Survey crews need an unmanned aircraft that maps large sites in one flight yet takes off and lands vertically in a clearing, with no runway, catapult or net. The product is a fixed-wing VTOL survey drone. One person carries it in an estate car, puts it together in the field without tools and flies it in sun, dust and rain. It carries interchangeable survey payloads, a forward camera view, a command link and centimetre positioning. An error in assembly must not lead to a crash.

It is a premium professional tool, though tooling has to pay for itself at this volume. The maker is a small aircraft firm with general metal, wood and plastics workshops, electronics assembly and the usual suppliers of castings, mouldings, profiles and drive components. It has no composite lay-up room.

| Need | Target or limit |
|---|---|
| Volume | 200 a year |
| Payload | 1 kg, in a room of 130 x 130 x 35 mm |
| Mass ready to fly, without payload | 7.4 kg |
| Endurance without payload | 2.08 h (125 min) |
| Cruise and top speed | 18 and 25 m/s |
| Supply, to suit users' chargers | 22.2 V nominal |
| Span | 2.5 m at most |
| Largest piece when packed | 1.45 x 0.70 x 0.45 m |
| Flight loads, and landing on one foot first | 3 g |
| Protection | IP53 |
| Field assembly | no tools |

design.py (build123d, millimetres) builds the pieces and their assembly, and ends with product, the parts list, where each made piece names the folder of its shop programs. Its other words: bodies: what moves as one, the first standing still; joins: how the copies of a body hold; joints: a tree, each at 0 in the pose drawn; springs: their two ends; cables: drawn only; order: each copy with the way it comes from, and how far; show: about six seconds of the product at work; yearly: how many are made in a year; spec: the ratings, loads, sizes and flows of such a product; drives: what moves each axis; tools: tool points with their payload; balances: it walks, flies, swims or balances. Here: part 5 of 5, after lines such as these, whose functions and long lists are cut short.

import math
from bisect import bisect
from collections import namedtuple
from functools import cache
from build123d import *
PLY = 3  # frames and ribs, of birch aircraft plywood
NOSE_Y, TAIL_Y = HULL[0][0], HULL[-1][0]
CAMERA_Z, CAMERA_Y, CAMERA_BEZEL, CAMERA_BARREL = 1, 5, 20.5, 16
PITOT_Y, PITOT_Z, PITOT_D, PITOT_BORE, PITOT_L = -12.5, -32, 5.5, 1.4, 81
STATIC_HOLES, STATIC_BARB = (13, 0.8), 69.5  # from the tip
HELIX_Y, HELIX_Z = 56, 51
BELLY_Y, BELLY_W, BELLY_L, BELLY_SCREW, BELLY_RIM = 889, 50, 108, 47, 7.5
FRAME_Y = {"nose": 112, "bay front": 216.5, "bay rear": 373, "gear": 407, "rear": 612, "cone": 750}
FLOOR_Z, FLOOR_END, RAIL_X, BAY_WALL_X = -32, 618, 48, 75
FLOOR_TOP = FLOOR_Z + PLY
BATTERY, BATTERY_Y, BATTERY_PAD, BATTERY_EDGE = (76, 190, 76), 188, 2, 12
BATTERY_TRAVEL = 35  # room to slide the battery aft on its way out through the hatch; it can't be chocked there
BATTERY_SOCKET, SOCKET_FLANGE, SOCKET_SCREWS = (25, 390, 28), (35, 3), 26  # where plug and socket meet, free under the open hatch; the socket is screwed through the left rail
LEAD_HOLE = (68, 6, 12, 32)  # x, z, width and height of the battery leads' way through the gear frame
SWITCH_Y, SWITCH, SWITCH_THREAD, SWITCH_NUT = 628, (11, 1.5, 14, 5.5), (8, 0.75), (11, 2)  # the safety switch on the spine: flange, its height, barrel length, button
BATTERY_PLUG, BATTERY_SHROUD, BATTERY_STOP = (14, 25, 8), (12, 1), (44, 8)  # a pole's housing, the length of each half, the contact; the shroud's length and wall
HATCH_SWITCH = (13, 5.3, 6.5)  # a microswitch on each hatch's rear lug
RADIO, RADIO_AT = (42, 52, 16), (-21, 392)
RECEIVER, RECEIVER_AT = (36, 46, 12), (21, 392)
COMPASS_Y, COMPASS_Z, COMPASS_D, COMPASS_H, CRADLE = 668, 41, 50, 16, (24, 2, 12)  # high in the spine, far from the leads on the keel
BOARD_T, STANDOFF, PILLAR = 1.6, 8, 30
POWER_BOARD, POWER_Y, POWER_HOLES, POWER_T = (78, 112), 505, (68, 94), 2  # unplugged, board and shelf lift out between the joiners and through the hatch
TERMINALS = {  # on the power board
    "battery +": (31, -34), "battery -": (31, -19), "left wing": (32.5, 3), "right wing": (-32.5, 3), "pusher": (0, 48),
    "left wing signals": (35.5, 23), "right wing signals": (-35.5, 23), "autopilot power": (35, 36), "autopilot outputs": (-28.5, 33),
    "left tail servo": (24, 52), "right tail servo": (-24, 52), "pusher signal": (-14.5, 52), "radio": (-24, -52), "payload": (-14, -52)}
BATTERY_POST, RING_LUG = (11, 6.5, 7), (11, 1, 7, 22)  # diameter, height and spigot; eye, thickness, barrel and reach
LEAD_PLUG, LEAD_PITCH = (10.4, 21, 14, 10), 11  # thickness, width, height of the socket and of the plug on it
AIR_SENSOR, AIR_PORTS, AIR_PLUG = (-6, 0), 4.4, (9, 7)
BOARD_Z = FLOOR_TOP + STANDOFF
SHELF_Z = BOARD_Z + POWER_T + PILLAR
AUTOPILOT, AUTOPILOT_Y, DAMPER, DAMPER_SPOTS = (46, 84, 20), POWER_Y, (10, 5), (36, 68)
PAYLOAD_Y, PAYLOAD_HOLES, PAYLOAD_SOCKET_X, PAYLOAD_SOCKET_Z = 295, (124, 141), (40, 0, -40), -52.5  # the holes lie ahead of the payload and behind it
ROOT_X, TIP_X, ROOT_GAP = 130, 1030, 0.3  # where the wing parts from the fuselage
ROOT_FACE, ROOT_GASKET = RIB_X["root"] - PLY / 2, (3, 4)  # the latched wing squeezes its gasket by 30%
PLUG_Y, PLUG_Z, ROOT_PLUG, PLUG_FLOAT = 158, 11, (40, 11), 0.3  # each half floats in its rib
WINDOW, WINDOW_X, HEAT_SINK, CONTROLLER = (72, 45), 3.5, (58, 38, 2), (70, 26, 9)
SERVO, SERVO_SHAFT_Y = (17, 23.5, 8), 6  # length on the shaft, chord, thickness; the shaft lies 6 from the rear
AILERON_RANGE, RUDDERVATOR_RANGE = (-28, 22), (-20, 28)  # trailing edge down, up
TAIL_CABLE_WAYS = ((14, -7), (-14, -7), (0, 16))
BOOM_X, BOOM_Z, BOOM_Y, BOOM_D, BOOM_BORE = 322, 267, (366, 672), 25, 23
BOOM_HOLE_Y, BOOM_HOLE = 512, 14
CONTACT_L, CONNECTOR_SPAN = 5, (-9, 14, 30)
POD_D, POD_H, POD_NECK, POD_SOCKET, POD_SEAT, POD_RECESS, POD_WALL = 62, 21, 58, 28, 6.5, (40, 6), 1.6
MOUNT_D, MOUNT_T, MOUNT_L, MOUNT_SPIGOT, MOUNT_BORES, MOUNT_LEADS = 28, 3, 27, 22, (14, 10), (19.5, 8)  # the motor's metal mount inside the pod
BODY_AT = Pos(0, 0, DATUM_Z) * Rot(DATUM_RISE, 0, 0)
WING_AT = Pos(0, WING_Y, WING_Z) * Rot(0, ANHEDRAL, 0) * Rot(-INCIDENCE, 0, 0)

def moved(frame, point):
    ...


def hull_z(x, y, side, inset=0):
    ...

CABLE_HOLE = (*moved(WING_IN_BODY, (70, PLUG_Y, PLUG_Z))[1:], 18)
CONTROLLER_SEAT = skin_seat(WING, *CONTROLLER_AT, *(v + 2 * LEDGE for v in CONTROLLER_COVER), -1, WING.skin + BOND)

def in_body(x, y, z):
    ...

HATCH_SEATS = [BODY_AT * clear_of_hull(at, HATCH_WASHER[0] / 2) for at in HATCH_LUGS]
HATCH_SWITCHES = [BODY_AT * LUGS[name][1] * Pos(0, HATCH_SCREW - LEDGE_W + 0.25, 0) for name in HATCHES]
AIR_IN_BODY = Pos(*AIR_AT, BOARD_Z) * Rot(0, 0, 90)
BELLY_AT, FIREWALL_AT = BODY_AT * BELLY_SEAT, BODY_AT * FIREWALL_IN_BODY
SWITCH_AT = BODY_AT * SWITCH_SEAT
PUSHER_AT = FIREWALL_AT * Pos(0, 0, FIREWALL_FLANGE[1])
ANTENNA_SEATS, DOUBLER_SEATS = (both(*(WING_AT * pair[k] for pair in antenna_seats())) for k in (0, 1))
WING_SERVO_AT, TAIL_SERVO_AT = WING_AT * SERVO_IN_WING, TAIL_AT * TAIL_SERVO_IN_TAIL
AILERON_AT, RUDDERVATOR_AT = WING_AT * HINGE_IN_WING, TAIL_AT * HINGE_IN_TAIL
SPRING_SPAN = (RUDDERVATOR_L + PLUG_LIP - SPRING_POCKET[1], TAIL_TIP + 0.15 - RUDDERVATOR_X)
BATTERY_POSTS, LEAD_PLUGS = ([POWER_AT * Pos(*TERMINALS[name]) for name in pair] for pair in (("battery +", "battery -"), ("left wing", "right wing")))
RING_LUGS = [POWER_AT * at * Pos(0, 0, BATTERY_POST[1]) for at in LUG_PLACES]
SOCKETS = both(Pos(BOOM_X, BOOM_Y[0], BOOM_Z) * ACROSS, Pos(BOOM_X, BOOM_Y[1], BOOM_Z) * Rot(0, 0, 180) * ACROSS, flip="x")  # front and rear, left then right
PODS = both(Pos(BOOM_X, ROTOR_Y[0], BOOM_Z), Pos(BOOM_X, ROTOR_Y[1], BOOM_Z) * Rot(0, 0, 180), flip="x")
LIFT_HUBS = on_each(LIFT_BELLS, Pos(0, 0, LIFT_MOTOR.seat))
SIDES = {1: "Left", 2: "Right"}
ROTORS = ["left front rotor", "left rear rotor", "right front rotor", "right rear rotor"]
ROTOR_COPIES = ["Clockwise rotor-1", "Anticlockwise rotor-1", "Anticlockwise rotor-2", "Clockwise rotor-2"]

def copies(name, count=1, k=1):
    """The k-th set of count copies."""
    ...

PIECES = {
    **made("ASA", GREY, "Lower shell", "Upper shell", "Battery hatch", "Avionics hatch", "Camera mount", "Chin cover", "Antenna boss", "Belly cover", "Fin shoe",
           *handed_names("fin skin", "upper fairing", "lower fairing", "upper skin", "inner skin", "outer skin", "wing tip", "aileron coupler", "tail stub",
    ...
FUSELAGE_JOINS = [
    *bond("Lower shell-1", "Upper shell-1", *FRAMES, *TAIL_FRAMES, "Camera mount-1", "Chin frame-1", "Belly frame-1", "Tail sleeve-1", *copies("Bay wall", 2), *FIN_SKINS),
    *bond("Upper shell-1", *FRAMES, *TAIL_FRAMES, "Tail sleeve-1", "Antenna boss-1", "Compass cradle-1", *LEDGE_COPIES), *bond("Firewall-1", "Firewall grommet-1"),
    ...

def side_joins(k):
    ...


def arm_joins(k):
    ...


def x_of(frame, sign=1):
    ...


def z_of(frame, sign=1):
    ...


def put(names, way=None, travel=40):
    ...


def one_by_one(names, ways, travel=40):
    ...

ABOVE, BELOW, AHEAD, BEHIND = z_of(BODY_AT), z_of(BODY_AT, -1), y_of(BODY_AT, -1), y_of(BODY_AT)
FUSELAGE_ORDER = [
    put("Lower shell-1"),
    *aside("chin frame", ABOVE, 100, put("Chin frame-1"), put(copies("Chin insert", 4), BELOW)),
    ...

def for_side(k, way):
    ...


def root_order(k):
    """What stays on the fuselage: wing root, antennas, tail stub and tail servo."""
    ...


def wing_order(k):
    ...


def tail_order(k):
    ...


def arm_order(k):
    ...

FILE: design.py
ORDER = [
    *FUSELAGE_ORDER, *(step for k in SIDES for step in root_order(k)), *(step for k in SIDES for step in wing_order(k) + tail_order(k)),
    *(step for k in range(1, 5) for step in arm_order(k)),
    {"put": ["Battery-1"], "path": [[travel * v for v in way] for travel, way in ((BATTERY_TRAVEL, BEHIND), (6.5, ABOVE), (45, BEHIND), (140, ABOVE))]},
    put("Battery chock-1", ABOVE, 140), put("Chock screw-1", ABOVE, 140), {"put": copies("Battery strap", 2), "in_place": "threaded"},
    {"put": ["Battery plug-1"], "path": [[-BATTERY_SHROUD[0] - 3, 0, 0], [100 * v for v in ABOVE]]},
    put(["Battery hatch-1", "Avionics hatch-1"], ABOVE, 60), *(step for name in ("Hatch washer", "Hatch screw") for step in one_by_one(copies(name, 4), map(z_of, HATCH_SEATS))),
    put(ROTOR_COPIES, (0, 0, 1), 200), put(copies("Rotor clamp", 4), (0, 0, 1), 200), put(copies("Rotor screw", 8), (0, 0, 1), 200),
    put("Pusher propeller-1", BEHIND, 60), put("Propeller washer-1", BEHIND), put("Propeller nut-1", BEHIND),
]


def hinge(name, at, axis, **more):
    return {"name": name, "type": "hinge", "on": "frame", "moves": name, "at": list(at), "axis": list(axis), **more}


def flap_hinge(name, frame, k, travel):
    """A positive angle raises the trailing edge on both sides."""
    way = x_of(frame)
    return hinge(f"{SIDES[k].lower()} {name}", for_side(k, tuple(frame.position)), way if k == 1 else (way[0], -way[1], -way[2]), range=list(travel))


def spin(turns):
    return {name: 360 * turns * hand for name, hand in zip(ROTORS, (-1, 1, 1, -1))}


def surfaces(aileron, left, right):
    return {"left aileron": aileron, "right aileron": -aileron, "left ruddervator": left, "right ruddervator": right}


def lead(d, colour, *corners):
    """A cable along a line of corners, which it rounds at four diameters."""
    points = [Vector(p) for p in corners]
    ways = [(b - a).normalized() for a, b in zip(points, points[1:])]
    needs = [0, *(4 * d * math.tan(math.radians(u.get_angle(v)) / 2) for u, v in zip(ways, ways[1:])), 0]
    shares = [min(1, ((b - a).length - 0.3) / (m + n + 1e-6)) for a, b, m, n in zip(points, points[1:], needs, needs[1:])]
    stops = [(points[0], ways[0])]
    for k in range(1, len(points) - 1):
        cut = needs[k] * min(shares[k - 1:k + 1])
        stops += [(points[k] - ways[k - 1] * cut, ways[k - 1]), (points[k] + ways[k] * cut, ways[k])] if cut > 0.5 else [(points[k], ways[k])]
    stops.append((points[-1], ways[-1]))
    return {"d": d, "finish": f"{colour} rubber", "through": [["frame", [round(v, 2) for v in p], [round(v, 3) for v in way]] for p, way in stops]}


def ribbon(colours, *corners):
    """Thin cores side by side."""
    return [lead(1.1, colour, *(Vector(p) + Vector(0.8, 0, 0.8) * (k - (len(colours) - 1) / 2) for p in corners)) for k, colour in enumerate(colours)]


def within(frame, *points, k=1):
    return [for_side(k, moved(frame, p)) for p in points]


def terminal(name, rise):
    """A lead's end on the power board, and its first corner above it."""
    x, y = TERMINALS[name]
    face = BOARD_Z + POWER_T
    return within(BODY_AT, (x, POWER_Y + y, face), (x, POWER_Y + y, face + rise))


def body(*points, k=1):
    return within(BODY_AT, *points, k=k)


def wing(*points, k=1):
    return within(WING_AT, *points, k=k)


POLES = {"+": (-1, "red"), "-": (1, "black")}
SERVO_CORES, BUS_CORES = ("brown", "red", "orange"), ("red", "yellow", "green", "black")
PHASES = ((-1, "yellow"), (0, "blue"), (1, "white"))
BOARD_TOP, PILOT_Z, CHANNEL_X = BOARD_Z + BOARD_T, SHELF_Z + PLY + DAMPER[1] + AUTOPILOT[2] / 2, 42.8
PILOT_X, PILOT_FRONT, PILOT_REAR = AUTOPILOT[0] / 2, AUTOPILOT_Y - AUTOPILOT[1] / 2, AUTOPILOT_Y + AUTOPILOT[1] / 2
SOCKET_BACK, PLUG_BACK = ROOT_X - ROOT_GAP - 11.2, ROOT_FACE + 11.2


def fuselage_cables():
    (housing, plug_l, _), (plug_x, plug_y, plug_z) = BATTERY_PLUG, BATTERY_SOCKET
    (hole_x, hole_z, *_), radio_top, receiver_top = LEAD_HOLE, FLOOR_TOP + RADIO[2], FLOOR_TOP + RECEIVER[2]
    controller = BELLY_AT * Pos(0, 0, BELLY_RIM + CONTROLLER[2] / 2)
    for (s, colour), lug in zip(POLES.values(), RING_LUGS):
        z, mouth, pack = plug_z + housing / 2 * s, (RING_LUG[3], 0, RING_LUG[2] / 2), BATTERY_Y + BATTERY[1] / 2
        yield lead(6, colour, *body((0, pack, z), (0, pack + 25, z), (-24, pack + 60, z), (-24, plug_y, z), (plug_x - plug_l, plug_y, z)))
        yield lead(6, colour, *body((plug_x + plug_l, plug_y, z), (hole_x + 1, plug_y, z), (hole_x, 415, hole_z - 8 + 8 * s), *[(hole_x, 450, hole_z - 2)][:s > 0]),
                   *within(lug, (mouth[0] + 17, *mouth[1:]), mouth))
        twist = [(2.1 * s * math.cos(a), y, hull_z(0, y, -1, 16.5) + 2.1 * s * math.sin(a)) for k, y in enumerate(range(660, 800, 15)) for a in [k * math.pi / 2]]
        yield lead(4, colour, *body(*((3.6 * s, y, BOARD_Z + POWER_T + 4) for y in (POWER_Y + POWER_BOARD[1] / 2 + 7, 620)), *twist),
                   *within(controller, (6 * s, -62, 0), (6 * s, -CONTROLLER[0] / 2, 0)))
    yield lead(1.8, "white", *terminal("pusher signal", 18), *body((0, 700, -1), (0, 800, -20)), *within(controller, (0, -50, 0), (0, -CONTROLLER[0] / 2, 0)))
    for s, colour in PHASES:
        x, z = TAIL_CABLE_WAYS[0][0] + 1.5 * s, TAIL_CABLE_WAYS[0][1] + (1.7 if s == 0 else -0.9)
        yield lead(2.8, colour, *within(controller, (6 * s, CONTROLLER[0] / 2, 0), (6 * s, 50, 0)), *body((x, 1010, z), (x, 1110, z), (x - 4.4, 1150, z - 2.6), (x - 4.4, TAIL_Y + 10.5, z - 2.6)))
    for name, s in (("autopilot power", 1), ("autopilot outputs", -1)):
        x, y = TERMINALS[name]
        yield lead(3, "black", *terminal(name, 8), *body((s * 35, POWER_Y + y, 4), (s * 35, POWER_Y + y, PILOT_Z), (s * PILOT_X, POWER_Y + y, PILOT_Z)))
    yield lead(2.2, "black", *within(SWITCH_AT, (0, 0, -SWITCH[2]), (0, 0, -SWITCH[2] - 9)), *body((-10, 600, 44), (-10, 575, 35), (-10, PILOT_REAR, 35)))
    for at, *route in ((HATCH_SWITCHES[0], (-10, 440, 50), (-10, 452, 33), (-10, PILOT_FRONT, 33)), (HATCH_SWITCHES[1], (10, 575, 35), (10, PILOT_REAR, 35))):
        yield lead(1.8, "white", *within(at, *((0, HATCH_SWITCH[1] / 2, -1 - HATCH_SWITCH[2] - drop) for drop in (0, 7))), *body(*route))
    puck_y, puck_z = COMPASS_Y - COMPASS_D / 2, COMPASS_Z + 5
    yield lead(2.6, "black", *body((0, PILOT_REAR, 35), (0, 600, 35), (0, puck_y - 15, puck_z), (0, puck_y, puck_z)))
    yield lead(1.8, "brown", *body((6, puck_y + 0.7, puck_z), (6, puck_y - 15, puck_z), (CHANNEL_X, 590, -24), (CHANNEL_X, 444, -24), (34, 420, -4), (32, 392, -4), (32, 392, receiver_top)))
    yield lead(2.6, "red", *terminal("radio", 26), *body((-36, 410, 8), (-36, 410, radio_top)))
    for x, end in ((-16, (-10, 410, radio_top)), (16, (14, 406, receiver_top))):
        yield lead(2.6, "black", *body((x, PILOT_FRONT, PILOT_Z - 4), (x, 450, PILOT_Z - 4), (end[0], 440, 8), (*end[:2], 6), end))
    plug, total, static = (moved(AIR_IN_BODY, (*spot, 0))[:2] for spot in (AIR_PLUG, *((AIR_SENSOR[0] + s * AIR_PORTS / 2, AIR_SENSOR[1]) for s in (-1, 1))))
    yield from ribbon(BUS_CORES, *body((10, PILOT_FRONT, PILOT_Z - 4), (10, 450, PILOT_Z - 4), (CHANNEL_X, 425, 5), (CHANNEL_X, plug[1], -4), (*plug, -4), (*plug, BOARD_TOP + 1.2)))
    yield lead(3, "black", *body((0, CAMERA_Y + 26, CAMERA_Z), (0, 50, CAMERA_Z), (-CHANNEL_X, 84, 2), (-CHANNEL_X, 350, 2), (-34, 376, 2), (-34, 376, radio_top)))
    yield lead(1.8, "brown", *body((0, HELIX_Y, HELIX_Z - 9), (0, HELIX_Y, 25), (CHANNEL_X, 84, 16), (CHANNEL_X, 130, 12), (CHANNEL_X, 350, 12), (28, 378, 6), (28, 378, receiver_top)))
    yield lead(4, "clear", *body((0, PITOT_Y + PITOT_L, PITOT_Z), (0, 80, PITOT_Z), (CHANNEL_X, 88, 0), (CHANNEL_X, 130, 20), (CHANNEL_X, 224, 20), (*total, 20), (*total, BOARD_TOP + 8)))
    barb_y = PITOT_Y + STATIC_BARB
    yield lead(4, "clear", *body((0, barb_y, PITOT_Z + 10), (0, barb_y, -10), (CHANNEL_X - 4, 78, 6), (CHANNEL_X, 112, 25), (CHANNEL_X, 228, 25), (*static, 25), (*static, BOARD_TOP + 8)))
    starts = [body((4, PILOT_FRONT, PILOT_Z - 4), (4, 446, PILOT_Z - 4), (24, 434, -10)), body((-4, PILOT_FRONT, PILOT_Z - 4), (-4, 446, PILOT_Z - 4), (0, 434, -10)),
              terminal("payload", 24) + body((-24, 434, -2))]
    for x, start in zip(PAYLOAD_SOCKET_X, starts):
        yield lead(2.6, "black", *start, *body((0.6 * x, 434, -45), (0.8 * x, 406, -45), (x, 395, PAYLOAD_SOCKET_Z), (x, FRAME_Y["bay rear"] + 12.5, PAYLOAD_SOCKET_Z)))


def side_cables(k):
    side, (hole_y, hole_z, _) = SIDES[k].lower(), CABLE_HOLE
    controllers = [WING_AT * CONTROLLER_SEAT * Pos(WINDOW_X, s * (CONTROLLER[1] + 1) / 2, PLY + CONTROLLER[2] / 2) for s in (-1, 1)]
    half = CONTROLLER[0] / 2
    for s, colour in POLES.values():
        yield lead(4.4, colour, *within(LEAD_PLUGS[k - 1], *((0, s * LEAD_PITCH / 2, sum(LEAD_PLUG[2:]) + rise) for rise in (0, 24))), *body((58, hole_y + 4.5 * s, hole_z - 1), k=k),
                   *wing((78, PLUG_Y + 4.5 * s, PLUG_Z - 1), (102, PLUG_Y + 13 * s, PLUG_Z), (SOCKET_BACK, PLUG_Y + 13 * s, PLUG_Z), k=k))
        for at in controllers:
            yield lead(3.3, colour, *wing((PLUG_BACK, PLUG_Y + 13 * s, PLUG_Z), (155, PLUG_Y + 13 * s, PLUG_Z), k=k), *within(at, (-half - 16, 7 * s, 3), (-half, 7 * s, 1), k=k))
    yield lead(3, "grey", *terminal(f"{side} wing signals", 34), *body((44, hole_y + 8, hole_z - 7), (60, hole_y, hole_z - 5.5), k=k),
               *wing((76, PLUG_Y, PLUG_Z - 5.5), (104, PLUG_Y, PLUG_Z), (SOCKET_BACK, PLUG_Y, PLUG_Z), k=k))
    for at in controllers:
        yield lead(1.8, "white", *wing((PLUG_BACK, PLUG_Y, PLUG_Z), (155, PLUG_Y, PLUG_Z), k=k), *within(at, (-half - 16, 0, 3), (-half, 0, 1), k=k))
    yield from ribbon(SERVO_CORES, *wing((PLUG_BACK, PLUG_Y, PLUG_Z + 2), (190, PLUG_Y, 19), (345, PLUG_Y, 18), (440, 150, 11), (480, 150, 10), k=k),
                      *within(WING_SERVO_AT, (-15, -45, 2), (-15, -26, 1), (-15, SERVO_SHAFT_Y - SERVO[1], 1), k=k))
    for at, way, i in zip(controllers, (1, -1), (2 * k - 1, 2 * k - 2)):  # the front controller feeds the rear motor
        for s, colour in PHASES:
            spot, (x, z) = (-4.5 * math.sin(2.1 * s), -4.5 * math.cos(2.1 * s)), (1.5 * s, -0.9 if s else 1.7)
            yield lead(2.8, colour, *within(at, (half, 6 * s, 1), (half + 8, 6 * s, 1), k=k), *wing((300, PLUG_Y - 10 * way + 3 * s, 16.5), k=k),
                       *within(Pos(BOOM_X, BOOM_HOLE_Y, BOOM_Z), (3 * s * -way, -4 * way + 3 * s, 19), (3 * s * -way, 12 * way, -1), k=k),
                       *within(SOCKETS[i], (*spot, -60), (*spot, 0)))
            yield lead(2.8, colour, *within(SOCKETS[i], (*spot, CONNECTOR_SPAN[2]), (*spot, 45)),
                       *within(PODS[i], (x, 70, z - 1.2), (x, MOUNT_LEADS[0] + z - 1, z - 1.2), (x, MOUNT_LEADS[0] + z - 1, POD_SEAT + 5.5)))
    for j, seat in enumerate(ANTENNA_SEATS[2 * k - 2:2 * k]):
        over = wing((100, 80, 23), (92, 140, 18), k=k) if j == 0 else wing((92, 170, 15), k=k)
        yield lead(1.8, "brown", *within(seat, (0, 0, -5), (0, 0, -28 if j == 0 else -17)), *over, *wing((80, PLUG_Y + 4 * j - 2, PLUG_Z + 4), k=k),
                   *body((57, hole_y + 4 * j - 2, hole_z + 4), (54, 480, 24 + 3 * j), (CHANNEL_X, 462, 17 + 2 * j), (CHANNEL_X - 4, 420, 6 + 3 * j), k=k),
                   *body(*((RADIO_AT[0] + 21 - 10 * k - 5 * j, 392, z) for z in (6 + 3 * j, FLOOR_TOP + RADIO[2]))))
    yield from ribbon(SERVO_CORES, *terminal(f"{side} tail servo", 16), *body((20, 700, -2), (2, 1020, 16), (2, 1104, 16), k=k),
                      *within(TAIL_SERVO_AT, (-13.5, SERVO_SHAFT_Y - SERVO[1] - 5, 0), (-13.5, SERVO_SHAFT_Y - SERVO[1], 0), k=k))


# Supply rails
#   22.2 V (25.2 V full), 65 A in hover, 210 A with all five motors at their peak: battery with its own short-circuit cut-off, keyed anti-spark plug (the only hard stop),
#   8 AWG to two screw terminals in a guard on the power board, and its shunt
#     each wing, 80 A peak: XT90 plug, 12 AWG to the root plug, 14 AWG to two 60 A controllers, three 16 AWG phases through boom and arm to each lift motor
#     pusher, 50 A peak: XT60 plug, a twisted 12 AWG pair along the keel to its 60 A controller, three phases through the tail cone
#     the controllers read the rotor's angle from the windings and brake with them
#     payload: straight from the battery through a replaceable 3 A fuse, so that a short there leaves the converters alone; its XT30 plug fits no other outlet
#   8 V, 4 A twice from the power board, one rail a side: aileron and tail servo (1.7 A each at stall, with their own potentiometers), by the wing signal lead and a tail lead
#   5 V, 3 A from the power board: autopilot, and through it RTK receiver, compass and airspeed board; helix and puck give the receiver a heading as well
#   12 V, 3 A from the power board: only the radio, and through it the nose camera
#   The plugs on pusher, controller, servo and signal leads are not drawn
#   The autopilot's nine outputs pass through the power board to five controllers and four servos
#   The safety switch on the spine, on the autopilot's safety input, holds those outputs off from the moment the battery is plugged in until it is pressed, hatches shut;
#   pressed again after landing, it stops them before a hatch is opened
#   If it isn't pressed, the hatch's microswitch makes the autopilot disarm, but only once it has landed; an open hatch also bars arming
#   On a lost link the autopilot flies home and lands under power; the motors stop only when it is disarmed on the ground
CABLES = [*fuselage_cables(), *side_cables(1), *side_cables(2)]

product = {
    "name": "Fixed-wing VTOL survey drone",
    "yearly": 200,
    "pieces": PIECES,
    # Wings, tail panels and arms come off for transport and the rod antennas fold; all count with the frame, as in flight
    "bodies": {
        "frame": [],
        **{name: [f"Lift bell-{k}", f"Lift magnet ring-{k}", ROTOR_COPIES[k - 1], f"Rotor clamp-{k}", *copies("Rotor screw", 2, k)] for k, name in enumerate(ROTORS, 1)},
        "pusher": ["Pusher bell-1", "Pusher magnet ring-1", "Pusher propeller-1", "Propeller washer-1", "Propeller nut-1"],
        **{f"{side.lower()} aileron": [f"Aileron-{k}", f"{side} aileron coupler-1", f"Aileron plug-{k}", *copies("Coupler screw", 2, k), f"{side} servo output-1", f"Aileron horn-{k}"]
           for k, side in SIDES.items()},
        **{f"{side.lower()} ruddervator": [*(f"{name}-{k}" for name in ("Ruddervator", "Ruddervator coupler", "Ruddervator hub", "Ruddervator plug", "Tail servo output", "Drive blade"))]
           for k, side in SIDES.items()},
    },
    "joins": [*FUSELAGE_JOINS, *(join for k in SIDES for join in side_joins(k)), *(join for k in range(1, 5) for join in arm_joins(k))],
    "joints": [
        *(hinge(name, at.position, (0, 0, 1)) for name, at in zip(ROTORS, LIFT_HUBS)), hinge("pusher", PUSHER_AT.position, AHEAD),
        *(flap_hinge("aileron", AILERON_AT, k, AILERON_RANGE) for k in SIDES), *(flap_hinge("ruddervator", RUDDERVATOR_AT, k, RUDDERVATOR_RANGE) for k in SIDES),
    ],
    "drives": [
        *({"joint": name, "by": [f"Lift stator-{k}", f"Lift magnet ring-{k}"], "rated": 0.55, "peak": 0.95, "speed": 39000} for k, name in enumerate(ROTORS, 1)),
        {"joint": "pusher", "by": ["Pusher stator-1", "Pusher magnet ring-1"], "rated": 0.45, "peak": 0.9, "speed": 57000},
        *({"joint": f"{side.lower()} aileron", "by": [f"{side} aileron servo-1", f"{side} servo output-1"], "rated": 0.3, "peak": 0.78, "speed": 600} for side in SIDES.values()),
        *({"joint": f"{side.lower()} ruddervator", "by": [f"Tail servo-{k}", f"Tail servo output-{k}"], "rated": 0.3, "peak": 0.78, "speed": 600} for k, side in SIDES.items()),
    ],
    "springs": [{"copy": f"Hinge spring-{k}", **{end: [body_name, list(within(RUDDERVATOR_AT, (x, 0, 0), k=k)[0])]
                                                for end, body_name, x in zip(("from", "to"), (f"{side.lower()} ruddervator", "frame"), SPRING_SPAN)}} for k, side in SIDES.items()],
    "tools": [{"on": "Floor-1", "at": list(in_body(0, PAYLOAD_Y, FLOOR_Z).position), "payload_kg": 1}],
    "balances": True,
    "cables": CABLES,
    "order": ORDER,
    "show": [
        {"move": surfaces(22, 28, 28), "seconds": 0.7}, {"move": surfaces(-22, -20, -20), "seconds": 0.9}, {"move": surfaces(0, 0, 0), "seconds": 0.5},
        {"move": spin(4), "seconds": 1.6, "steady": True},
        {"move": {**spin(7), "pusher": 1080, **surfaces(0, 10, 10)}, "seconds": 1.3, "steady": True},
        {"move": {"pusher": 2160, **surfaces(15, -12, 20)}, "seconds": 0.9, "steady": True}, {"move": {"pusher": 2880, **surfaces(0, 0, 0)}, "seconds": 0.6, "steady": True},
    ],
    "spec": {"size": [2200, None, 460], "grams": 7400, "volts": 22.2, "ip": 53, "run_hours": 2.08},
}
